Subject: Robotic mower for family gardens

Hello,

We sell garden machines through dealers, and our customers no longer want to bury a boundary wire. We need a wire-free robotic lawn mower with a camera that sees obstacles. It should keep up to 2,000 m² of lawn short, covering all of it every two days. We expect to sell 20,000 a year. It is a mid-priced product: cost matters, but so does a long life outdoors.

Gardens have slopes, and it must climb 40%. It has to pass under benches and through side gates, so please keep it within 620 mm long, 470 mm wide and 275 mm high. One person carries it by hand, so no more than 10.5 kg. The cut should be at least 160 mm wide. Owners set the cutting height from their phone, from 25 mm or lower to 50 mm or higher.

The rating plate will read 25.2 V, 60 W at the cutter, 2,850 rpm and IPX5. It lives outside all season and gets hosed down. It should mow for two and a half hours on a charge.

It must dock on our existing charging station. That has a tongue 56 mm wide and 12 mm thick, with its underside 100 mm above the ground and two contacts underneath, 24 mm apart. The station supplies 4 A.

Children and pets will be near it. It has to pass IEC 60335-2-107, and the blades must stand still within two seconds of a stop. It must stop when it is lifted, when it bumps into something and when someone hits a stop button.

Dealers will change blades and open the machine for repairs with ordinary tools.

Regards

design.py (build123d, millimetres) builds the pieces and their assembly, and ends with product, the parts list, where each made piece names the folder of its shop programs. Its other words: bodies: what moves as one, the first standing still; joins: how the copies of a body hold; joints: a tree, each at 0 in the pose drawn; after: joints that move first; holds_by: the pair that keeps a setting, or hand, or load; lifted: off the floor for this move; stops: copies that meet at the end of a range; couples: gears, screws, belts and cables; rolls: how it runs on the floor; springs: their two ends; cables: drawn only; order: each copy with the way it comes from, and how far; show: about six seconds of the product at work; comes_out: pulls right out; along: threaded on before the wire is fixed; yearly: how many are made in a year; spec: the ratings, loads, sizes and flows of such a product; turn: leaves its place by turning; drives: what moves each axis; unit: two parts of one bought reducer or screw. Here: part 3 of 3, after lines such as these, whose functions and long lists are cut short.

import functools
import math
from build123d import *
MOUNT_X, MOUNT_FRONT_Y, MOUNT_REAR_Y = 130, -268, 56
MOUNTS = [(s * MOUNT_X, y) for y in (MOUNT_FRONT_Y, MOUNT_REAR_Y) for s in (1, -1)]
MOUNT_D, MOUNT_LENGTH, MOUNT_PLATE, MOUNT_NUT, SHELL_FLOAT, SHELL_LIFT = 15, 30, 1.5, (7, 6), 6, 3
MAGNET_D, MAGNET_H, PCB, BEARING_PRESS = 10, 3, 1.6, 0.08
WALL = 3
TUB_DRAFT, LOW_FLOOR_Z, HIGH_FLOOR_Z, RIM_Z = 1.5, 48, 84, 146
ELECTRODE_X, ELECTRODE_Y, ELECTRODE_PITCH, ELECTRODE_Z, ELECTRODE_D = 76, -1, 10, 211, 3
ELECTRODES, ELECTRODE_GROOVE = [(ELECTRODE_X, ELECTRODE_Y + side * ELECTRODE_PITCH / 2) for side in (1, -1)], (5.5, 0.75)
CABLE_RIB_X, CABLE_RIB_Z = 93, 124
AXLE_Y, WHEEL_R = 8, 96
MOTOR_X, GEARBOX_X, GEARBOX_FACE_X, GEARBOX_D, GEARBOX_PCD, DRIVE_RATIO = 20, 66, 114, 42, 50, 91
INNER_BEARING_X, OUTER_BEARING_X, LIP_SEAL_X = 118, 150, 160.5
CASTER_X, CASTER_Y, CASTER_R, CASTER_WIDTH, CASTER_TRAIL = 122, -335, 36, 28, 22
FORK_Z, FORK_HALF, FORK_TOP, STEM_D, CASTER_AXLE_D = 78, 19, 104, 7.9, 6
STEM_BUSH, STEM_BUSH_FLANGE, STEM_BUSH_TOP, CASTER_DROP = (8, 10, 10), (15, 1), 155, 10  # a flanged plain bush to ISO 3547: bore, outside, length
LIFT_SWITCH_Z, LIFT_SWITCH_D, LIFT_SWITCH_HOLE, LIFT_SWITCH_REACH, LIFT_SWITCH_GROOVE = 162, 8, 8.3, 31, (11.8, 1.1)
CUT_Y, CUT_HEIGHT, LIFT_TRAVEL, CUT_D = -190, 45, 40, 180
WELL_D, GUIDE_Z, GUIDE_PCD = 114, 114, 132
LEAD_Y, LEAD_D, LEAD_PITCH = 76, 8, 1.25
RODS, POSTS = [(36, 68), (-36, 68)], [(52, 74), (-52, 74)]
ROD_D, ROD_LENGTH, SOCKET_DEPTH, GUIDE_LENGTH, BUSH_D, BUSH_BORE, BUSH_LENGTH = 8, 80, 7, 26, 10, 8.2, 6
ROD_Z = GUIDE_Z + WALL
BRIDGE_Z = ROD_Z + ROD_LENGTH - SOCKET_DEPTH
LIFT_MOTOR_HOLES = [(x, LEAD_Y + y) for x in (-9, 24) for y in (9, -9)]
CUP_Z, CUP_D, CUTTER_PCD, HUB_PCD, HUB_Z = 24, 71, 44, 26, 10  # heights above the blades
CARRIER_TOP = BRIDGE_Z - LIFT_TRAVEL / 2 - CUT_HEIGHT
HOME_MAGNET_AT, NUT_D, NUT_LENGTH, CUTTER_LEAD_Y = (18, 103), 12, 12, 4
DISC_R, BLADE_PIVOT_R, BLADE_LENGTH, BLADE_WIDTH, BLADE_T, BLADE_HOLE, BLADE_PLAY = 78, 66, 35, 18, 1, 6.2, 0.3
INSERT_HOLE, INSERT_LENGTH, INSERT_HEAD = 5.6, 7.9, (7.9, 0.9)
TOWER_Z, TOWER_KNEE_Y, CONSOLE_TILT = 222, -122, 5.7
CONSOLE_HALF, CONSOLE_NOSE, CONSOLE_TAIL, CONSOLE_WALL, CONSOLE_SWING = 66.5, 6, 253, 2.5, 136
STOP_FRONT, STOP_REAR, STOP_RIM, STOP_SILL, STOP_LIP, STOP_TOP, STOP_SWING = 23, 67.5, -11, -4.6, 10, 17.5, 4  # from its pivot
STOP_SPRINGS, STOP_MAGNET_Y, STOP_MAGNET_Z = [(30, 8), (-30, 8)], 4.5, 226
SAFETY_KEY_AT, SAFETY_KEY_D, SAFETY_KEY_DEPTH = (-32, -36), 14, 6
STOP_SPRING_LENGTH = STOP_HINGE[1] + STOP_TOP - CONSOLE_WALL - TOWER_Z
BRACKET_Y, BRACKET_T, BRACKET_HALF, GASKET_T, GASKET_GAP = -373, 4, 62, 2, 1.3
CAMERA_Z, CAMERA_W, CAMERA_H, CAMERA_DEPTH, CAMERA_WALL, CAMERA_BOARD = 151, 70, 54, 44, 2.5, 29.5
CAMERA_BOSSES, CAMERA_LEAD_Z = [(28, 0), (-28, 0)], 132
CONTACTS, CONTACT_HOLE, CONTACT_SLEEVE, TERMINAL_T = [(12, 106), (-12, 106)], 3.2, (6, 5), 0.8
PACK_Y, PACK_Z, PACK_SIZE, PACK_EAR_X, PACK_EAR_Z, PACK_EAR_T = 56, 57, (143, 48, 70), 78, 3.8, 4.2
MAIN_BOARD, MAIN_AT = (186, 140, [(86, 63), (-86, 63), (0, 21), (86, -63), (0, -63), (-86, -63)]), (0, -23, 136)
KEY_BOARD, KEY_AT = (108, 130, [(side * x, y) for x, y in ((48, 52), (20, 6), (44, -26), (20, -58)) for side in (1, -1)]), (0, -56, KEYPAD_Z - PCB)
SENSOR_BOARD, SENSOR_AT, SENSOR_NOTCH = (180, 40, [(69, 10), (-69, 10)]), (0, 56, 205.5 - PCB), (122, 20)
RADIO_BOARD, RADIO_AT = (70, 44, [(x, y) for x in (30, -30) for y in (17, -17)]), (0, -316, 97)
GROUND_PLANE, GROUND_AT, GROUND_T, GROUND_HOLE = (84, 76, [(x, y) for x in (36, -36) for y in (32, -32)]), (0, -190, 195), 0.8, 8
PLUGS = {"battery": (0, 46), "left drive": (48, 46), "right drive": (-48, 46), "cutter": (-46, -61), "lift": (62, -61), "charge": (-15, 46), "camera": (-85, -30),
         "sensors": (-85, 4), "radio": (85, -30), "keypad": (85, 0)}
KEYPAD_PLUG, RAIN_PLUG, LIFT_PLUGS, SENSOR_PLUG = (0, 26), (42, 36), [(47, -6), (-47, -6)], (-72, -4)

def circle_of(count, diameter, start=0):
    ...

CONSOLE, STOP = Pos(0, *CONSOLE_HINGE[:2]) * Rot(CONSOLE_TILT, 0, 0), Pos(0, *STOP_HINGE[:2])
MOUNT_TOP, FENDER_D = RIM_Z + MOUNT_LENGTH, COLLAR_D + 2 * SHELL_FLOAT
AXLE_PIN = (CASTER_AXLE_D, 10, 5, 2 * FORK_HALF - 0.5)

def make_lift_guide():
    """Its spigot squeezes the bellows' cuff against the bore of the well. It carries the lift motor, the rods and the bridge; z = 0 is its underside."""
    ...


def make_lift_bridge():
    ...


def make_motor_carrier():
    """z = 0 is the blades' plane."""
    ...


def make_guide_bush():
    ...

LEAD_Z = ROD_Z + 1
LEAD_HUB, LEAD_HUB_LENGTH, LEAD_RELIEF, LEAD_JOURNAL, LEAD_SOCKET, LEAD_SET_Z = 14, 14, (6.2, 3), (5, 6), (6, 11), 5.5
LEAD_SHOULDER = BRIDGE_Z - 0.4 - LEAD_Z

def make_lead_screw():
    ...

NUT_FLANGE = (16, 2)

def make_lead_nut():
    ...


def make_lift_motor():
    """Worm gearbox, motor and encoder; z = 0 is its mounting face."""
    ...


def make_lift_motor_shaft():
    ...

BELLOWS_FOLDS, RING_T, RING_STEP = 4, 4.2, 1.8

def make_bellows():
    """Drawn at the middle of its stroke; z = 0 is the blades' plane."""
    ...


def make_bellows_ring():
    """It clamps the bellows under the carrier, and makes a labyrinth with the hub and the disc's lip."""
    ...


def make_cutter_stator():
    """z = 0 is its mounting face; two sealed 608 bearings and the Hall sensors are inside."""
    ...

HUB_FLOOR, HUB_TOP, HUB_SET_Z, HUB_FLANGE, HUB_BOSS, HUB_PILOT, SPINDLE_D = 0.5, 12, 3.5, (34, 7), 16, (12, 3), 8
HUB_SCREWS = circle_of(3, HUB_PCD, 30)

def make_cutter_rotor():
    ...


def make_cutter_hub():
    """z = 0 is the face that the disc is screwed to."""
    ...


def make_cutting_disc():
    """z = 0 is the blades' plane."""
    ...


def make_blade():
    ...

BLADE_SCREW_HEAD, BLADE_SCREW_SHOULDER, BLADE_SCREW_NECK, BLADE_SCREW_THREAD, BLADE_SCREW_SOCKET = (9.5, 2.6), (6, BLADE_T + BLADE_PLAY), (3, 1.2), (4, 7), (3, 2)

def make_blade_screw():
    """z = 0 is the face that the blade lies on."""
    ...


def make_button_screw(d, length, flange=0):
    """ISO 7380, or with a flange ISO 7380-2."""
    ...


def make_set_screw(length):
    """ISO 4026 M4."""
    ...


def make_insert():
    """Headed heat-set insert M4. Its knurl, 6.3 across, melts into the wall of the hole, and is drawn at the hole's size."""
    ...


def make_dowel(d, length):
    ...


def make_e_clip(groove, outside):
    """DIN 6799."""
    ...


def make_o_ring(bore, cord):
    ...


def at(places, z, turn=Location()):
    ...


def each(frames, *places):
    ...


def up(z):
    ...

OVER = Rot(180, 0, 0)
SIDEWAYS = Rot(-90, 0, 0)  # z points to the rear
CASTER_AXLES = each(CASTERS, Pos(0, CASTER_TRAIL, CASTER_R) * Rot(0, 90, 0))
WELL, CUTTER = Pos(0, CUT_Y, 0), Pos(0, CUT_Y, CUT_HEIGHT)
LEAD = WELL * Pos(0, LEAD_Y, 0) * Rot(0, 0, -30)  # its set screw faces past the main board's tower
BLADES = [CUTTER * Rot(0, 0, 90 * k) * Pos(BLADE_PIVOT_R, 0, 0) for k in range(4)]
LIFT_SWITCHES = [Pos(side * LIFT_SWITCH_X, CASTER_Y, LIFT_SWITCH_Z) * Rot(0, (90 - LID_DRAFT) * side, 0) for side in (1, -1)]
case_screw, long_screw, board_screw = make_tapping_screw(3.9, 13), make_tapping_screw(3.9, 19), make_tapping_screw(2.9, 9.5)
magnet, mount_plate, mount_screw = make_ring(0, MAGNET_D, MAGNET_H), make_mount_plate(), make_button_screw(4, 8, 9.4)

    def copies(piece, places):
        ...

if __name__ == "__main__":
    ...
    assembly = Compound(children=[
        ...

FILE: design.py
        *copies(make_e_clip(5, 11), each(CASTER_AXLES, up(0.35 - FORK_HALF + AXLE_PIN[3]))),  # Axle clip
        WELL * up(GUIDE_Z) * make_lift_guide(),  # Lift guide-1
        *copies(case_screw, each([WELL], *at(circle_of(4, GUIDE_PCD, 45), ROD_Z))),  # Guide screw
        *copies(make_dowel(ROD_D, ROD_LENGTH), each([WELL], *at(RODS, ROD_Z))),  # Guide rod
        WELL * up(BRIDGE_Z) * make_lift_bridge(),  # Lift bridge-1
        *copies(case_screw, each([WELL], *at(POSTS, BRIDGE_Z + WALL))),  # Bridge screw
        WELL * up(GUIDE_Z) * make_lift_motor(),  # Lift motor-1
        LEAD * up(GUIDE_Z) * make_lift_motor_shaft(),  # Lift motor shaft-1
        *copies(make_button_screw(3, 8), each([WELL], *at(LIFT_MOTOR_HOLES, ROD_Z))),  # Lift motor screw, thread lock
        LEAD * up(LEAD_Z) * make_lead_screw(),  # Lead screw-1
        LEAD * Pos(0, 6.5, LEAD_Z + LEAD_SET_Z) * SIDEWAYS * make_set_screw(4),  # Lead set screw, thread lock-1
        CUTTER * Pos(0, LEAD_Y, CARRIER_TOP - NUT_LENGTH) * make_lead_nut(),  # Lead nut-1
        CUTTER * make_motor_carrier(),  # Motor carrier-1
        CUTTER * Pos(*HOME_MAGNET_AT, CARRIER_TOP - MAGNET_H - 0.3) * magnet,  # Home magnet-1
        *copies(make_guide_bush(), each([CUTTER], *at(RODS, CARRIER_TOP, OVER), *at(RODS, CARRIER_TOP - GUIDE_LENGTH))),  # Guide bush
        CUTTER * make_bellows(),  # Bellows-1
        CUTTER * up(CUP_Z) * make_bellows_ring(),  # Bellows ring-1
        CUTTER * up(CUP_Z + WALL - 0.75) * make_o_ring(52, 2),  # Motor seal-1
        CUTTER * up(CUP_Z + WALL) * make_cutter_stator(),  # Cutter stator-1
        CUTTER * up(CUP_Z + WALL) * make_cutter_rotor(),  # Cutter rotor-1
        *copies(make_button_screw(4, 12, 9.4), each([CUTTER], *at(circle_of(4, CUTTER_PCD, 45), CUP_Z - RING_T, OVER))),  # Cutter motor screw, thread lock
        CUTTER * up(HUB_Z) * make_cutter_hub(),  # Cutter hub-1
        CUTTER * Pos(0, 15.5, HUB_Z + HUB_SET_Z) * SIDEWAYS * make_set_screw(12),  # Hub set screw, thread lock-1
        CUTTER * make_cutting_disc(),  # Cutting disc-1
        *copies(make_button_screw(4, 10, 9.4), each([CUTTER], *at([(0, 0), *HUB_SCREWS], HUB_Z - 3, OVER))),  # Disc screw, thread lock
        *copies(make_insert(), each(BLADES, up(BLADE_T + BLADE_PLAY))),  # Blade insert
        *copies(make_blade(), BLADES),  # Blade
        *copies(make_blade_screw(), BLADES),  # Blade screw, thread lock
    ])


# ---------------------------------------------------------------- the product
def many(name, *numbers):
    """Copies by number: many("Blade", 4) gives all four, many("Blade", 3, 4) the third to the fourth."""
    return [f"{name}-{k}" for k in range(numbers[0] if len(numbers) > 1 else 1, numbers[-1] + 1)]


def made(name, material, finish, **more):
    return {name: {"folder": name.split(",")[0].lower().replace(" ", "_"), "material": material, "finish": finish, **more}}


def stainless(standard, *names, **more):
    return {name: {"bought": standard, "material": "stainless steel 304", "finish": "stainless steel", **more} for name in names}


def thread(d, pitch, start, end, male=False):
    return {"male": male, "d": d, "pitch": pitch, "from": list(start), "to": list(end)}


def put(copies, way=(0, 0, 1), travel=150, **more):
    return {"put": [copies] if isinstance(copies, str) else copies, "from": list(way), "travel": travel, **more}


def hinge(name, on, moves, point, axis, **more):
    return {"name": name, "type": "hinge", "on": on, "moves": moves, "at": list(point), "axis": list(axis), **more}


def plug(name):
    """Where a cable enters its socket on the main board."""
    return ["frame", [MAIN_AT[0] + PLUGS[name][0], MAIN_AT[1] + PLUGS[name][1], MAIN_AT[2] + PCB + 1], [0, 0, -1]]


def via(*point, way, body="frame"):
    return [body, list(point), list(way)]


def leads(d, colours, *through):
    """Two leads side by side."""
    return [{"d": d, "finish": f"{colour} rubber", "through": [[body, [x + side * d * 0.55, y, z], way] for body, (x, y, z), way in through]} for colour, side in zip(colours, (-1, 1))]


X, Y, Z, DOWN, AHEAD = (1, 0, 0), (0, 1, 0), (0, 0, 1), (0, 0, -1), (0, -1, 0)
SIDES = (("left", 1, 1), ("right", 2, -1))
BLACK, DRIVE_UNIT = "#17181a plastic", f"brushless motor 24 V 22 W 3700 rpm with Hall encoder and three-stage planetary gearbox {DRIVE_RATIO}:1, 42 mm"
CUTTER_UNIT = "brushless motor 24 V 60 W 2850 rpm 0.2 N m with Hall encoder and two sealed 608 bearings"
LIFT_UNIT = "worm gear motor 24 V 3 W 150 rpm 0.2 N m with encoder and suppression capacitors"
MOUNT_UNIT = "rubber bobbin mount 15 x 30, 45 Shore A, with a plate tapped M4 at each end"
LIFT_DEGREES = math.degrees(SHELL_LIFT / (MOUNT_REAR_Y - MOUNT_FRONT_Y))

def drive_steps(k, side):
    out, inboard = (side, 0, 0), (-side, 0, 0)
    ring = lambda name: [f"{name} bearing inner ring-{k}", f"{name} bearing outer ring-{k}"]
    return [{"group": f"shaft {k}", "steps": [{"put": [f"Wheel shaft-{k}"]}, put(ring("Inboard"), inboard, 30), put(ring("Outboard"), out, 50)]},
            {"group": f"drive {k}", "steps": [
                {"put": [f"Drive housing-{k}"]}, put(f"@shaft {k}", inboard, 90), put(f"Lip seal-{k}", out, 40),
                put([f"{part}-{k}" for part in ("Gearbox case", "Gearbox output", "Drive stator", "Drive rotor")], inboard, 30),
                put(many("Gearbox screw", 4 * k - 3, 4 * k), inboard, 20), put(f"Drive seal-{k}", inboard, 110)]},
            put(f"@drive {k}", out, 120), put(many("Drive screw", 4 * k - 3, 4 * k), out, 25)]


def caster_steps(k):
    # The fork comes out of its mould with the stem in it
    return [put(f"Stem bush-{2 * k - 1}", DOWN, 20), put(f"Stem bush-{2 * k}", Z, 20),
            {"group": f"caster {k}", "steps": [{"put": [f"Caster stem-{k}"]}, put(f"Caster fork-{k}", Z, 100), put(f"Caster wheel-{k}", DOWN, 60),
                                               put(f"Caster axle-{k}", (-1, 0, 0), 50), put(f"Axle clip-{k}", Z, 15)]},
            put(f"@caster {k}", DOWN, 100), put(f"Stem clip-{2 * k - 1}", (-1, 0, 0), 12), put(f"Stem magnet-{k}", Z, 15), put(f"Stem clip-{2 * k}", (-1, 0, 0), 12)]


def switch_steps(k):
    out = LIFT_SWITCHES[k - 1].z_axis.direction
    return [put(f"Switch seal-{k}", out, 20), put(f"Lift switch-{k}", out, 20), put(f"Switch nut-{k}", -out, 15)]


def wheel_steps(k, side):
    out = (side, 0, 0)
    return [{"group": f"wheel {k}", "steps": [{"put": [f"Wheel-{k}"]}, {"put": [f"Tyre-{k}"], "in_place": "poured"}]},  # the tyre is injected round the wheel
            put(f"@wheel {k}", out, 40), put(f"Hub washer-{k}", out, 25), put(f"Hub screw, thread lock-{k}", out, 30), put(f"Wheel cap-{k}", out, 25)]


product = {
    "name": "Robotic lawn mower, wire-free, with camera",
    "yearly": 20000,
    "pieces": {
        **made("Skirt", "ASA", "#565c66 plastic"), **made("Top cover", "ASA", "#f7b500 plastic"),
        **made("Tub", "PP-GF30", "#26282b plastic"), **made("Lid", "PP-GF30", "#34373c plastic"), **made("Main seal", "silicone", "#d8dde2 plastic"),
        **made("Console cover", "PC", "#1b2028 plastic"), **made("Stop button", "ASA", "#d8262c plastic"), **made("Stop spring", "stainless steel 304", "stainless steel"),
        **made("Keypad", "silicone", "clear"), **made("Safety key", "ASA", "#d8262c plastic"), **made("Rain electrode", "stainless steel 304", "stainless steel"),
        **made("Main board", "FR4", "green plastic"), **made("Keypad board", "FR4", "green plastic"), **made("Sensor board", "FR4", "green plastic"),
        **made("Ground plane", "galvanised steel DX51D", "zinc steel"),
        **made("Nose bracket", "PA6-GF30", BLACK), **made("Charging contact", "phosphor bronze", "nickel"),
        **made("Camera housing", "aluminium A380", "black paint"), **made("Camera gasket", "foam", "black rubber"),
        **made("Drive housing", "PBT-GF30", BLACK), **made("Wheel shaft", "stainless steel 303", "stainless steel"),
        **made("Wheel", "PP-GF30", BLACK), **made("Tyre", "TPE", "black rubber"), **made("Wheel cap", "PP", "#1e1f22 plastic"),
        **made("Caster fork", "PA6-GF30", BLACK), **made("Caster wheel", "PP", "#2c2e31 plastic"),
        **made("Caster stem", "stainless steel 304", "stainless steel"), **made("Caster axle", "stainless steel 304", "stainless steel"),
        **made("Lift guide", "PA6-GF30", "#3c3f44 plastic"), **made("Lift bridge", "PA6-GF30", "#3c3f44 plastic"), **made("Motor carrier", "PA6-GF30", "#8b8f94 plastic"),
        **made("Lead screw", "stainless steel 303", "stainless steel", threads=[thread(LEAD_D, LEAD_PITCH, (0, 0, LEAD_SHOULDER), (0, 0, LEAD_HUB_LENGTH + LEAD_RELIEF[1]), True)]),
        **made("Lead nut", "brass C360", "brass", threads=[thread(LEAD_D, LEAD_PITCH, (0, 0, -NUT_FLANGE[1]), (0, 0, NUT_LENGTH - 0.5))]),
        **made("Guide bush", "brass C360", "brass"), **made("Bellows", "rubber EPDM", "black rubber"), **made("Bellows ring", "PA6-GF30", BLACK),
        **made("Cutter hub", "aluminium 6061-T6", "aluminium"), **made("Cutting disc", "PA6-GF30", BLACK), **made("Blade", "steel C45", "zinc steel"),
        **made("Blade screw, thread lock", "stainless steel 304", "stainless steel", threads=[thread(4, 0.7, (0, 0, BLADE_SCREW_SHOULDER[1] + BLADE_SCREW_NECK[1]), (0, 0, BLADE_SCREW_SHOULDER[1] + BLADE_SCREW_THREAD[1]), True)]),
        **stainless("TAPPING 3.9x13", "Lid screw", "Battery screw", "Bracket screw", "Camera screw", "Drive screw", "Guide screw", "Bridge screw"),
        **stainless("TAPPING 3.9x19", "Long camera screw"), **stainless("TAPPING 2.9x9.5", "Cover screw", "Roof screw", "Board screw", "Module screw", "Gearbox screw"),
        **stainless("ISO7380 M3x12", "Contact screw"), **stainless("DIN137 M3", "Contact washer"), **stainless("ISO4035 M8x1", "Switch nut"), **stainless("ISO4032 M3", "Contact nut"), **stainless("ISO7380 M3x8", "Lift motor screw, thread lock"),
        **stainless("flanged button screw ISO 7380-2, M4 x 8, with a nylon patch", "Mount screw, locking patch", threads=[thread(4, 0.7, (0, 0, 0), (0, 0, -8), True)]),
        **stainless("flanged button screw ISO 7380-2, M4 x 12", "Cutter motor screw, thread lock", threads=[thread(4, 0.7, (0, 0, 0), (0, 0, -12), True)]),
        **stainless("flanged button screw ISO 7380-2, M4 x 10", "Disc screw, thread lock", threads=[thread(4, 0.7, (0, 0, 0), (0, 0, -10), True)]), **stainless("ISO7380 M5x12", "Hub screw, thread lock"),
        **stainless("washer ISO 7093, 5.3 x 15 x 1.2", "Hub washer"), **stainless("ISO4026 M4x4", "Lead set screw, thread lock"), **stainless("ISO4026 M4x12", "Hub set screw, thread lock"),
        **stainless("DIN6799 6", "Stem clip"), **stainless("DIN6799 5", "Axle clip"), **stainless("knurled pin 4 x 12", "Hinge pin"), **stainless("ISO2338 8x80", "Guide rod"),
        **{f"{name} bearing {ring} ring": {"bought": f"sealed ball bearing {size}-2RS", "material": "steel", "finish": "steel"}
           for name, size in (("Inboard", 6201), ("Outboard", 6001)) for ring in ("inner", "outer")},
        **{name: {"bought": "MAGNET 10x3"} for name in ("Shell magnet", "Stop magnet", "Home magnet", "Catch magnet", "Key magnet")},
        "Stem magnet": {"bought": "ring magnet 15 x 8 x 3.5, neodymium, epoxy coated, poled along its axis", "material": "steel", "finish": "black paint", "grams": 3.3},
        "Catch screw": {"bought": "TAPPING 3.9x9.5", "material": "stainless steel 430", "finish": "stainless steel"},  # a ferritic grade, which the magnet holds to
        "Blade insert": {"bought": "headed heat-set insert M4 x 7.9, knurl 6.3, for a hole of 5.6", "material": "brass C360", "finish": "brass", "threads": [thread(4, 0.7, (0, 0, 0), (0, 0, INSERT_LENGTH + INSERT_HEAD[1]))]},
        "Shell mount": {"bought": MOUNT_UNIT, "material": "rubber CR", "finish": "black rubber", "grams": 6},
        "Mount plate": {"bought": MOUNT_UNIT, "material": "stainless steel 304", "finish": "stainless steel", "grams": 3, "threads": [thread(4, 0.7, (0, 0, 0), (0, 0, MOUNT_NUT[1]))]},
        "Lift switch": {"bought": "Hall switch 3 to 24 V, unipolar, open drain, potted, panel mount M8 x 1, IP67, with lead and plug", "material": "PBT-GF30", "finish": BLACK, "grams": 9,
                        "threads": [thread(LIFT_SWITCH_D, 1, (0, 0, -2), (0, 0, -12), True)]},
        "Contact sleeve": {"bought": "spacer 3.2 x 6 x 5, nickel-plated brass", "material": "brass C360", "finish": "nickel"},
        "Ring terminal": {"bought": "crimp ring terminal M3 for 1 mm2, tinned", "material": "copper", "finish": "tin"},
        **{f"{name} seal": {"bought": f"ORING {size}", "material": "rubber EPDM"} for name, size in (("Drive", "62x2"), ("Nose", "45x2"), ("Motor", "52x2"), ("Electrode", "3x1"), ("Switch", "8x1.5"))},
        "Stem bush": {"bought": "flanged plain bush ISO 3547, 8 x 10 x 10, self-lubricating polymer", "material": "acetal (POM)", "finish": "#5a5d61 plastic"},
        "Lip seal": {"bought": "shaft lip seal 12 x 22 x 5", "material": "rubber NBR", "finish": "black rubber", "grams": 4},  # its rubber jacket is 0.2 oversize, as sold
        "Breather": {"bought": "snap-in vent with PTFE membrane, IP67", "material": "PA6", "finish": BLACK, "grams": 2},
        "Battery": {"bought": "lithium-ion battery pack 25.2 V 6 Ah, 7S2P, in a sealed flame-retardant case, with protection board 15 A, thermistor, fuse, lead and plug", "material": "PC-ABS V0", "finish": BLACK, "grams": 790},
        "Radio module": {"bought": "four-band RTK receiver with 4G modem, Bluetooth and film antenna, 5 V 2 W", "material": "FR4", "finish": "#1d4f8a plastic", "grams": 25},
        "Satellite antenna": {"bought": "stacked ceramic patch antenna 50 x 50, four bands", "material": "ceramic", "finish": "#d9c9a8 plastic", "grams": 65},
        "Camera module": {"bought": "vision module 5 V 2.5 W with global-shutter camera, processor and LED", "material": "FR4", "finish": "#101214 plastic", "grams": 35},
        "Camera window": {"bought": "toughened glass 50 x 24 x 2", "material": "glass", "finish": "clear"},
        "Lamp window": {"bought": "toughened glass 50 x 10 x 2", "material": "glass", "finish": "clear"},
        "Drive stator": {"bought": DRIVE_UNIT, "material": "steel", "finish": "black paint", "grams": 240}, "Drive rotor": {"bought": DRIVE_UNIT, "material": "steel", "finish": "steel", "grams": 90},
        "Gearbox case": {"bought": DRIVE_UNIT, "material": "steel", "finish": "steel", "grams": 190}, "Gearbox output": {"bought": DRIVE_UNIT, "material": "steel", "finish": "steel", "grams": 210},
        "Cutter stator": {"bought": CUTTER_UNIT, "material": "steel", "finish": "black paint", "grams": 480, "threads": [thread(4, 0.7, (x, y, 0), (x, y, 7)) for x, y in circle_of(4, CUTTER_PCD, 45)]},
        "Cutter rotor": {"bought": CUTTER_UNIT, "material": "steel", "finish": "steel", "grams": 200,
                         "threads": [thread(4, 0.7, (0, 0, HUB_Z + HUB_FLOOR - CUP_Z - WALL), (0, 0, HUB_Z + HUB_FLOOR - CUP_Z - WALL + 9))]},
        "Lift motor": {"bought": LIFT_UNIT, "material": "steel", "finish": "zinc steel", "grams": 155, "threads": [thread(3, 0.5, (x, y, 0), (x, y, -7)) for x, y in LIFT_MOTOR_HOLES]},
        "Lift motor shaft": {"bought": LIFT_UNIT, "material": "steel", "finish": "steel", "grams": 10},
    },
    "bodies": {
        "frame": ["Tub-1"],
        "shell": ["Skirt-1", "Top cover-1", *many("Cover screw", 6), *many("Shell magnet", 2), *many("Mount plate", 5, 8), *many("Mount screw, locking patch", 5, 8)],
        "console cover": ["Console cover-1", "Catch magnet-1"],
        "safety key": ["Safety key-1", "Key magnet-1"],
        "stop button": ["Stop button-1", "Stop magnet-1"],
        **{f"{side} wheel": [f"{name}-{k}" for name in ("Wheel shaft", "Gearbox output", "Inboard bearing inner ring", "Outboard bearing inner ring", "Wheel", "Tyre", "Wheel cap", "Hub washer", "Hub screw, thread lock")]
           for side, k, _ in SIDES},
        **{f"{side} rotor": [f"Drive rotor-{k}"] for side, k, _ in SIDES},
        **{f"{side} caster": [*(f"{name}-{k}" for name in ("Caster fork", "Caster stem", "Stem magnet", "Caster axle", "Axle clip")), *many("Stem clip", 2 * k - 1, 2 * k)] for side, k, _ in SIDES},
        **{f"{side} caster wheel": [f"Caster wheel-{k}"] for side, k, _ in SIDES},
        "lead screw": ["Lead screw-1", "Lift motor shaft-1", "Lead set screw, thread lock-1"],
        "carrier": ["Motor carrier-1", "Lead nut-1", "Home magnet-1", *many("Guide bush", 4), "Bellows-1", "Bellows ring-1", "Motor seal-1", "Cutter stator-1", *many("Cutter motor screw, thread lock", 4)],
        "disc": ["Cutter rotor-1", "Cutter hub-1", "Hub set screw, thread lock-1", "Cutting disc-1", *many("Disc screw, thread lock", 4), *many("Blade insert", 4), *many("Blade screw, thread lock", 4)],
        **{f"blade {k}": [f"Blade-{k}"] for k in (1, 2, 3, 4)},
    },
    "joins": [
        ["Breather-1", "Tub-1", "snap"], ["Satellite antenna-1", "Ground plane-1", "glue"], ["Stop magnet-1", "Stop button-1", "glue"], ["Home magnet-1", "Motor carrier-1", "glue"],
        ["Camera window-1", "Camera housing-1", "glue"], ["Lamp window-1", "Camera housing-1", "glue"], ["Camera gasket-1", "Nose bracket-1", "glue"], ["Lead nut-1", "Motor carrier-1", "press"],
        ["Catch magnet-1", "Console cover-1", "glue"], ["Key magnet-1", "Safety key-1", "glue"],
        *([copy, "Skirt-1", "glue"] for copy in many("Shell magnet", 2)),
        *([copy, "Lid-1", "press"] for copy in (*many("Rain electrode", 2), *many("Hinge pin", 4))),
        *([copy, "Motor carrier-1", "press"] for copy in many("Guide bush", 4)),
        *([copy, "Cutting disc-1", "press"] for copy in many("Blade insert", 4)),  # they are set in hot
        *([copy, "Nose bracket-1", "glue"] for copy in many("Contact sleeve", 2)),  # sleeve and screw are set in sealant; the screw clamps contact, sleeve and terminal metal to metal
        *([f"{a}-{k}", f"{b}-{k}", how] for k in (1, 2) for a, b, how in (
            ("Tyre", "Wheel", "overmould"), ("Wheel cap", "Wheel", "snap"), ("Lip seal", "Drive housing", "press"), ("Caster fork", "Caster stem", "overmould"),
            ("Axle clip", "Caster axle", "snap"),
            ("Inboard bearing inner ring", "Wheel shaft", "press"), ("Outboard bearing inner ring", "Wheel shaft", "press"),
            ("Inboard bearing outer ring", "Drive housing", "press"), ("Outboard bearing outer ring", "Drive housing", "press"))),
        *([copy, f"Caster stem-{k}", "snap"] for k in (1, 2) for copy in many("Stem clip", 2 * k - 1, 2 * k)),
        *([copy, "Tub-1", "press"] for copy in many("Stem bush", 4)),
    ],
    "joints": [
        *(hinge(f"{side} wheel", "frame", f"{side} wheel", (s * OUTER_BEARING_X, AXLE_Y, WHEEL_R), X) for side, _, s in SIDES),
        *(hinge(f"{side} rotor", "frame", f"{side} rotor", (s * (MOTOR_X + GEARBOX_X) / 2, AXLE_Y, WHEEL_R), X) for side, _, s in SIDES),
        *({"name": f"{side} swivel", "type": "turn-slide", "on": "frame", "moves": f"{side} caster", "at": [s * CASTER_X, CASTER_Y, (FORK_TOP + STEM_BUSH_TOP) / 2], "axis": list(Z),
           "range": {"slide": [-CASTER_DROP, 0], "turn": [-180, 180]}, "holds_by": "load", "lifted": True} for side, _, s in SIDES),
        *(hinge(f"{side} caster wheel", f"{side} caster", f"{side} caster wheel", (s * CASTER_X, CASTER_Y + CASTER_TRAIL, CASTER_R), X) for side, _, s in SIDES),
        {"name": "cutting height", "type": "slide", "on": "frame", "moves": "carrier", "at": [0, CUT_Y + RODS[0][1], CUT_HEIGHT + CARRIER_TOP - GUIDE_LENGTH / 2], "axis": list(Z),
         "range": [-LIFT_TRAVEL / 2, LIFT_TRAVEL / 2]},
        hinge("lead screw", "frame", "lead screw", (0, CUT_Y + LEAD_Y, GUIDE_Z), Z),
        hinge("cutting disc", "carrier", "disc", (0, CUT_Y, CUT_HEIGHT + CUP_Z), Z),
        *(hinge(f"blade {k + 1}", "disc", f"blade {k + 1}", place.position, Z) for k, place in enumerate(BLADES)),
        # On its rubber mounts the shell also gives sideways, to the same stops, and lifts at the nose or at one side
        {"name": "shell float", "type": "turn-slide", "on": "frame", "moves": "shell", "at": [0, MOUNT_FRONT_Y, MOUNT_TOP], "axis": list(Y), "about": list(X),
         "range": {"slide": [-SHELL_FLOAT, SHELL_FLOAT], "turn": [0, LIFT_DEGREES]}},
        hinge("console cover", "frame", "console cover", CONSOLE.position, X, range=[0, CONSOLE_SWING], holds_by="hand"),  # its magnet keeps it shut with about 5 N
        hinge("stop button", "frame", "stop button", STOP.position, (-1, 0, 0), range=[0, STOP_SWING]),
        {"name": "safety key", "type": "slide", "on": "frame", "moves": "safety key", "at": [*SAFETY_KEY_AT, TOWER_Z], "axis": list(Z), "range": [0, 2 * SAFETY_KEY_DEPTH], "comes_out": True,
         "after": {"console cover": 90}, "holds_by": "hand"},
    ],
    "stops": [
        {"joint": "cutting height", "at": -LIFT_TRAVEL / 2, "between": ["Motor carrier-1", "Lift guide-1"]},
        {"joint": "cutting height", "at": LIFT_TRAVEL / 2, "between": ["Motor carrier-1", "Lift bridge-1"]},
        *({"joint": "console cover", "at": angle, "between": ["Console cover-1", copy]} for angle, copy in ((0, "Lid-1"), (CONSOLE_SWING, "Top cover-1"))),
        *({"joint": "shell float.slide", "at": end, "between": ["Skirt-1", "Tub-1"]} for end in (-SHELL_FLOAT, SHELL_FLOAT)),
        *({"joint": f"{side} swivel.slide", "at": end, "between": pair} for side, k, _ in SIDES
          for end, pair in ((0, [f"Caster fork-{k}", f"Stem bush-{2 * k - 1}"]), (-CASTER_DROP, [f"Stem clip-{2 * k - 1}", f"Stem bush-{2 * k}"]))),
        {"joint": "safety key", "at": 0, "between": ["Safety key-1", "Lid-1"]},
        *({"joint": "stop button", "at": angle, "between": ["Stop button-1", "Lid-1"]} for angle in (0, STOP_SWING)),
    ],
    "couples": [
        *({"follows": f"{side} rotor", "drive": f"{side} wheel", "ratio": DRIVE_RATIO, "between": [f"Drive rotor-{k}", f"Gearbox output-{k}"], "unit": True} for side, k, _ in SIDES),
        {"follows": "lead screw", "drive": "cutting height", "ratio": -360 / LEAD_PITCH, "between": ["Lead screw-1", "Lead nut-1"]},
    ],
    "drives": [
        *({"joint": f"{side} wheel", "by": [f"Drive stator-{k}", f"Drive rotor-{k}"], "rated": 3.5, "peak": 7, "speed": 239} for side, k, _ in SIDES),
        {"joint": "cutting disc", "by": ["Cutter stator-1", "Cutter rotor-1"], "rated": 0.2, "peak": 0.5, "speed": 17100},
        {"joint": "cutting height", "by": ["Lift motor-1", "Lift motor shaft-1"], "rated": 150, "peak": 300, "speed": 3.1},
    ],
    "rolls": {"along": list(AHEAD), "wheels": [*([f"{side} wheel", f"Tyre-{k}"] for side, k, _ in SIDES), *([f"{side} caster wheel", f"Caster wheel-{k}"] for side, k, _ in SIDES)]},
    "springs": [
        *({"copy": copy, "from": ["frame", [x, y, RIM_Z + MOUNT_PLATE]], "to": ["shell", [x, y, MOUNT_TOP - MOUNT_PLATE]]} for copy, (x, y) in zip(many("Shell mount", 4), MOUNTS)),
        *({"copy": copy, "from": ["frame", [x, y, TOWER_Z]], "to": ["stop button", [x, y, TOWER_Z + STOP_SPRING_LENGTH]]} for copy, (x, y) in zip(many("Stop spring", 2), STOP_SPRINGS)),
        # The bellows is a seal, clamped at both ends, that only follows the lift
        {"copy": "Bellows-1", "from": ["carrier", [0, CUT_Y, CUT_HEIGHT + CUP_Z - 2]], "to": ["frame", [0, CUT_Y, GUIDE_Z]]},
    ],
    # Supply: the battery gives 25.2 V (29.4 V full) through a 10 A fuse and the main switch, a MOSFET that is on only while the safety key closes its reed switch on the keypad board.
    # Without the key nothing is live and nothing draws current. The dock charges the battery with 4 A through the contacts, a charge switch and two diodes, ahead of the main switch.
    # The charge switch is on only while the key is in; the controller opens it when the pack is full, or when the pack's thermistor reads outside 0 to 45 C. Off the dock a bleeder keeps the contacts dead.
    # On the main board a converter makes 5 V, 2 A for camera, radio and Hall sensors, another 12 V, 0.3 A for the gate drivers, and a regulator 3.3 V, 0.3 A for the controllers and sensors.
    # Drive motors, 1.1 A and 2.5 A at peak: a three-phase bridge each; one cable each holds three phases and five Hall leads.
    # Cutter motor, 2.6 A and 6 A at peak: a three-phase bridge; its cable has a loop for the 40 mm of lift. Lift motor, 0.2 A: an H bridge that limits it to 0.32 A, with its encoder in the same cable.
    # The stop button's magnet works two Hall sensors on the keypad board, one for each controller; a third one there stops the mower when the console cover opens.
    # Either controller alone cuts the supply of all gate drivers. Once that supply is gone and the drivers have shut down, a brake circuit shorts all three motors without any controller, and the disc stands within 1.5 s.
    # Lift: a caster that drops by 4 mm opens its lift switch, as a broken lead does; both controllers read them through the keypad's cable.
    # Collision: two three-axis Hall sensors on the sensor board give the safety controller the shell's shift and, apart from that, its rise. It stops at 1 mm; the grip raises the tail by 2 mm before the wheels leave the ground.
    # Each controller has an inertial unit for tilt and rollover. The home sensor lies on the main board; rain electrodes, lamps and the buzzer that warns of a start go to the keypad board.
    # The values of the linear Hall sensors at rest are stored anew at each docking.
    # The lid's three leads have loops, so that they are plugged in with the lid held 130 above the tub.
    "cables": [
        *leads(3, ("red", "black"), via(0, PACK_Y - 4, PACK_Z + PACK_SIZE[2], way=Z), via(0, 50, 150, way=(0, -0.2, 1)), via(0, 37, 168, way=AHEAD), plug("battery")),
        *({"d": 4, "finish": "black rubber", "through": [via(s * MOTOR_X, AXLE_Y, WHEEL_R + 12, way=(-s, 0, 0)), via(s * 5, 21, 120, way=(0, 1, 0.8)), via(s * 14, 39, 138, way=(s * 0.5, 0.3, 1)),
                                                         via(s * 34, 34, 166, way=(s, -0.7, 0)), plug(f"{side} drive")]} for side, _, s in SIDES),
        {"d": 4, "finish": "black rubber", "through": [via(-12, CUT_Y, CUT_HEIGHT + CUP_Z + WALL + 56, way=Z, body="carrier"), via(-22, CUT_Y + CUTTER_LEAD_Y, CUT_HEIGHT + CARRIER_TOP - 6, way=(-1, 0, 0.4), body="carrier"),
                                                       via(-44, CUT_Y + CUTTER_LEAD_Y, CUT_HEIGHT + CARRIER_TOP - 5, way=(-1, 0, 0), body="carrier"), via(-80, -150, 160, way=Y), via(-66, -96, 166, way=(1, 1, 0)), plug("cutter")]},
        {"d": 3, "finish": "black rubber", "through": [via(72, CUT_Y + LEAD_Y + 3, GUIDE_Z - 13, way=X), via(88, -111, 125, way=Z), via(74, -98, 160, way=(-1, 1, 0)), plug("lift")]},
        {"d": 3, "finish": "black rubber", "through": [via(0, BRACKET_Y - 26, CAMERA_Z - 8, way=(0, 1, -1)), via(0, BRACKET_Y - 4, CAMERA_LEAD_Z, way=Y), via(0, -355, CAMERA_LEAD_Z - 1, way=Y),
                                                       via(-70, -270, 135, way=(-0.3, 1, 0)), via(-CABLE_RIB_X, CUT_Y, CABLE_RIB_Z + 10, way=Y), via(-88, -75, 162, way=Y), plug("camera")]},
        *({"d": 2, "finish": colour, "through": [via(x, BRACKET_Y + 2.8, z + 11, way=Z), via(x, -358, z + 19, way=Y), via(-72 + k, -280, 122 + k, way=(-0.3, 1, 0)), via(-CABLE_RIB_X, CUT_Y, CABLE_RIB_Z + 2 + k, way=Y),
                                                 via(-94, -100, 150 + k, way=(0, 1, 0.5)), via(-66, -10, 166 + k, way=(0.6, 1, 0)), via(-30, 16, 166 + k, way=(1, 0.5, 0)), plug("charge")]}
          for (x, z), colour, k in zip(CONTACTS, ("red rubber", "black rubber"), (0, 3))),
        *leads(2, ("white", "black"), via(SENSOR_PLUG[0], SENSOR_AT[1] + SENSOR_PLUG[1], SENSOR_AT[2], way=DOWN), via(-56, 30, 182, way=(1, -1, 0)), via(-20, -12, 180, way=(0.4, -1, 0)), via(-24, -58, 180, way=(-1, -1, 0)),
               via(-62, -66, 180, way=(-1, 0.5, 0)), via(-82, -36, 172, way=(-0.2, 1, -0.5)), plug("sensors")),
        *({"d": 2.5, "finish": "black rubber", "through": [via(*(place * up(-12)).position, way=(-side, 0, 0)), via(side * 54, -316, 164, way=Y), via(side * 76, -240, 176, way=(side * 0.2, 1, 0.1)),
                                                           via(side * 80, -120, 184, way=Y), via(side * 60, -72, 188, way=(-side, 1, 0.3)), via(x, KEY_AT[1] + y, KEY_AT[2], way=Z)]}
          for place, (x, y), side in zip(LIFT_SWITCHES, LIFT_PLUGS, (1, -1))),
        *leads(2, ("white", "black"), via(0, RADIO_AT[1] + 18, RADIO_AT[2] + PCB + 3, way=Z), via(72, -268, 128, way=(0.4, 1, 0)), via(CABLE_RIB_X, CUT_Y, CABLE_RIB_Z + 3, way=Y), via(88, -75, 162, way=Y), plug("radio")),
        *leads(2, ("white", "black"), via(KEYPAD_PLUG[0], KEY_AT[1] + KEYPAD_PLUG[1], KEY_AT[2], way=DOWN), via(-4, -6, 188, way=Y), via(6, 34, 184, way=(1, 1, 0)), via(48, 46, 182, way=X), via(84, 22, 180, way=(0.3, -1, 0)),
               via(85, -8, 172, way=(0, -1, -0.6)), plug("keypad")),
        {"d": 1.4, "finish": "black rubber", "through": [via(*GROUND_AT[:2], GROUND_AT[2] + GROUND_T, way=DOWN), via(0, CUT_Y - 8, 190.5, way=AHEAD), via(0, -234, 192, way=AHEAD), via(26, -272, 164, way=(0.7, -1, -0.5)),
                                                         via(38, -318, 150, way=AHEAD), via(0, -344, 146, way=(-1, 0, 0)), via(-36, -318, 142, way=Y), via(-18, -298, 128, way=(1, 0, -0.8)),
                                                         via(-13, RADIO_AT[1], RADIO_AT[2] + PCB + 3, way=DOWN)]},
        *({"d": 1.4, "finish": "white rubber", "through": [via(x, y, ELECTRODE_Z - 13, way=DOWN), via(60, y - 10, 188, way=(-1, -0.5, 0)), via(RAIN_PLUG[0] + side, KEY_AT[1] + RAIN_PLUG[1], KEY_AT[2], way=Z)]}
          for (x, y), side in zip(ELECTRODES, (-1, 1))),
    ],
    "order": [
        {"put": ["Tub-1"]}, put("Breather-1", DOWN, 20),
        put("Bellows-1", Z, 100),
        {"group": "lift", "steps": [
            {"put": ["Lift guide-1"]}, put(["Lift motor-1", "Lift motor shaft-1"], DOWN, 30), put(many("Lift motor screw, thread lock", 4), Z, 15), put(many("Guide rod", 2), Z, 20)]},
        put("@lift", Z, 90), put(many("Guide screw", 4), Z, 25),
        # The lead screw is turned into its nut while it is free; the carrier then slides down the rods and sets it on the motor's shaft.
        {"group": "carrier", "steps": [{"put": ["Motor carrier-1"]}, put("Lead nut-1", DOWN, 30), put("Lead screw-1", DOWN, 50), put(["Home magnet-1", *many("Guide bush", 2)], Z, 10),
                                       put(many("Guide bush", 3, 4), DOWN, 20), put("Motor seal-1", Z, 115), put(["Cutter stator-1", "Cutter rotor-1"], Z, 130)]},
        put("@carrier", Z, 160), {"put": ["Lead set screw, thread lock-1"], "path": [list(LEAD.y_axis.direction * 50), [0, 0, 100]]},
        put("Lift bridge-1", Z, 20), put(many("Bridge screw", 2), Z, 25),
        put("Bellows ring-1", DOWN, 30), put(many("Cutter motor screw, thread lock", 4), DOWN, 25),
        put("Cutter hub-1", DOWN, 25), put("Hub set screw, thread lock-1", Y, 18), put("Disc screw, thread lock-1", DOWN, 15),
        *(step for _, k, side in SIDES for step in drive_steps(k, side)),
        *(step for k in (1, 2) for step in caster_steps(k)),
        {"group": "camera", "steps": [{"put": ["Camera housing-1"]}, put(["Camera window-1", "Lamp window-1"], AHEAD, 10), put("Camera module-1", Y, 50), put(many("Module screw", 2), Y, 45)]},
        {"group": "nose", "steps": [{"put": ["Nose bracket-1"]}, put(many("Contact sleeve", 2), Y, 10), put(many("Charging contact", 2), AHEAD, 40), put(many("Contact screw", 2), AHEAD, 40),
                                    put(many("Ring terminal", 2), Y, 15), put(many("Contact washer", 2), Y, 15), put(many("Contact nut", 2), Y, 15),
                                    put("Camera gasket-1", AHEAD, 40), put("@camera", AHEAD, 40), put(many("Camera screw", 2), AHEAD, 50), put("Nose seal-1", Y, 15)]},
        put("@nose", AHEAD, 30), put([*many("Bracket screw", 2), *many("Long camera screw", 2)], AHEAD, 50),
        put("Battery-1", Z, 110), put(many("Battery screw", 2), Z, 110),
        {"put": ["Main board-1"], "path": [[0, 0, 2], [0, 18, 0], [0, 0, 110]]}, put("Radio module-1", Z, 110), put(many("Board screw", 10), Z, 70),
        {"group": "lid", "steps": [
            {"put": ["Lid-1"]}, put(many("Electrode seal", 2), Z, 30), put(many("Rain electrode", 2), Z, 30), put("Keypad-1", DOWN, 90),
            {"group": "antenna", "steps": [{"put": ["Ground plane-1"]}, put("Satellite antenna-1", Z, 10)]},
            put("@antenna", DOWN, 70), put(["Keypad board-1", "Sensor board-1"], DOWN, 80), put(many("Roof screw", 14), DOWN, 80),
            *(step for k in (1, 2) for step in switch_steps(k)), put([*many("Stop spring", 2), "Catch screw-1"], Z, 20),
            {"group": "stop", "steps": [{"put": ["Stop button-1"]}, put("Stop magnet-1", DOWN, 20)]},
            put("@stop", Z, 40), put("Hinge pin-3", X, 20), put("Hinge pin-4", (-1, 0, 0), 20),
            {"group": "key", "steps": [{"put": ["Safety key-1"]}, put("Key magnet-1", DOWN, 10)]}, put("@key", Z, 20),
            {"group": "console", "steps": [{"put": ["Console cover-1"]}, put("Catch magnet-1", -(CONSOLE.z_axis.direction), 20)]},
            put("@console", Z, 40), put("Hinge pin-1", X, 20), put("Hinge pin-2", (-1, 0, 0), 20)]},
        put("Main seal-1", Z, 70), {"put": ["@lid"], "path": [[0, 0, 6], [0, 8, 0], [0, 0, 70]]}, put(many("Lid screw", 14), Z, 30),
        *(step for _, k, side in SIDES for step in wheel_steps(k, side)),
        {"group": "disc", "steps": [{"put": ["Cutting disc-1"]}, put(many("Blade insert", 4), Z, 15), put(many("Blade", 4), DOWN, 10), put(many("Blade screw, thread lock", 4), DOWN, 15)]},
        put("@disc", DOWN, 50), put(many("Disc screw, thread lock", 2, 4), DOWN, 15),
        {"group": "shell", "steps": [
            {"put": ["Skirt-1"]}, put(many("Shell magnet", 2), Z, 20), *(put([f"Shell mount-{k}", f"Mount plate-{k}", f"Mount plate-{k + 4}"], DOWN, 60) for k in (1, 2, 3, 4)),
            put(many("Mount screw, locking patch", 5, 8), Z, 70), put("Top cover-1", Z, 150), put(many("Cover screw", 6), DOWN, 30)]},
        # The shell passes the camera a little ahead of its place; for the last 20 it comes straight down, and the mounts' feet find their collars.
        {"put": ["@shell"], "path": [[0, 0, 20], [0, -SHELL_FLOAT, 0], [0, 0, 220]]}, put(many("Mount screw, locking patch", 4), DOWN, 20),
    ],
    "show": [
        {"move": {"console cover": 80}, "seconds": 0.8}, {"move": {"console cover": 0, "cutting height": -15}, "seconds": 1},
        {"move": {"roll": 600, "cutting disc": -3600}, "seconds": 2.5, "steady": True}, {"move": {"shell float.slide": 5}, "seconds": 0.3},
        {"move": {"shell float.slide": 0, "roll": 450, "left swivel.turn": 180, "right swivel.turn": 180, "cutting height": 15, "cutting disc": -5400}, "seconds": 1.2},
        {"move": {"stop button": STOP_SWING}, "seconds": 0.3}, {"move": {"stop button": 0}, "seconds": 0.3},
    ],
    "spec": {"size": [423, 555, 247], "grams": 9300, "volts": 25.2, "watts": 60, "ip": 55, "run_hours": 2.5, "use": "outdoor, wet", "rpm": 2850},
}
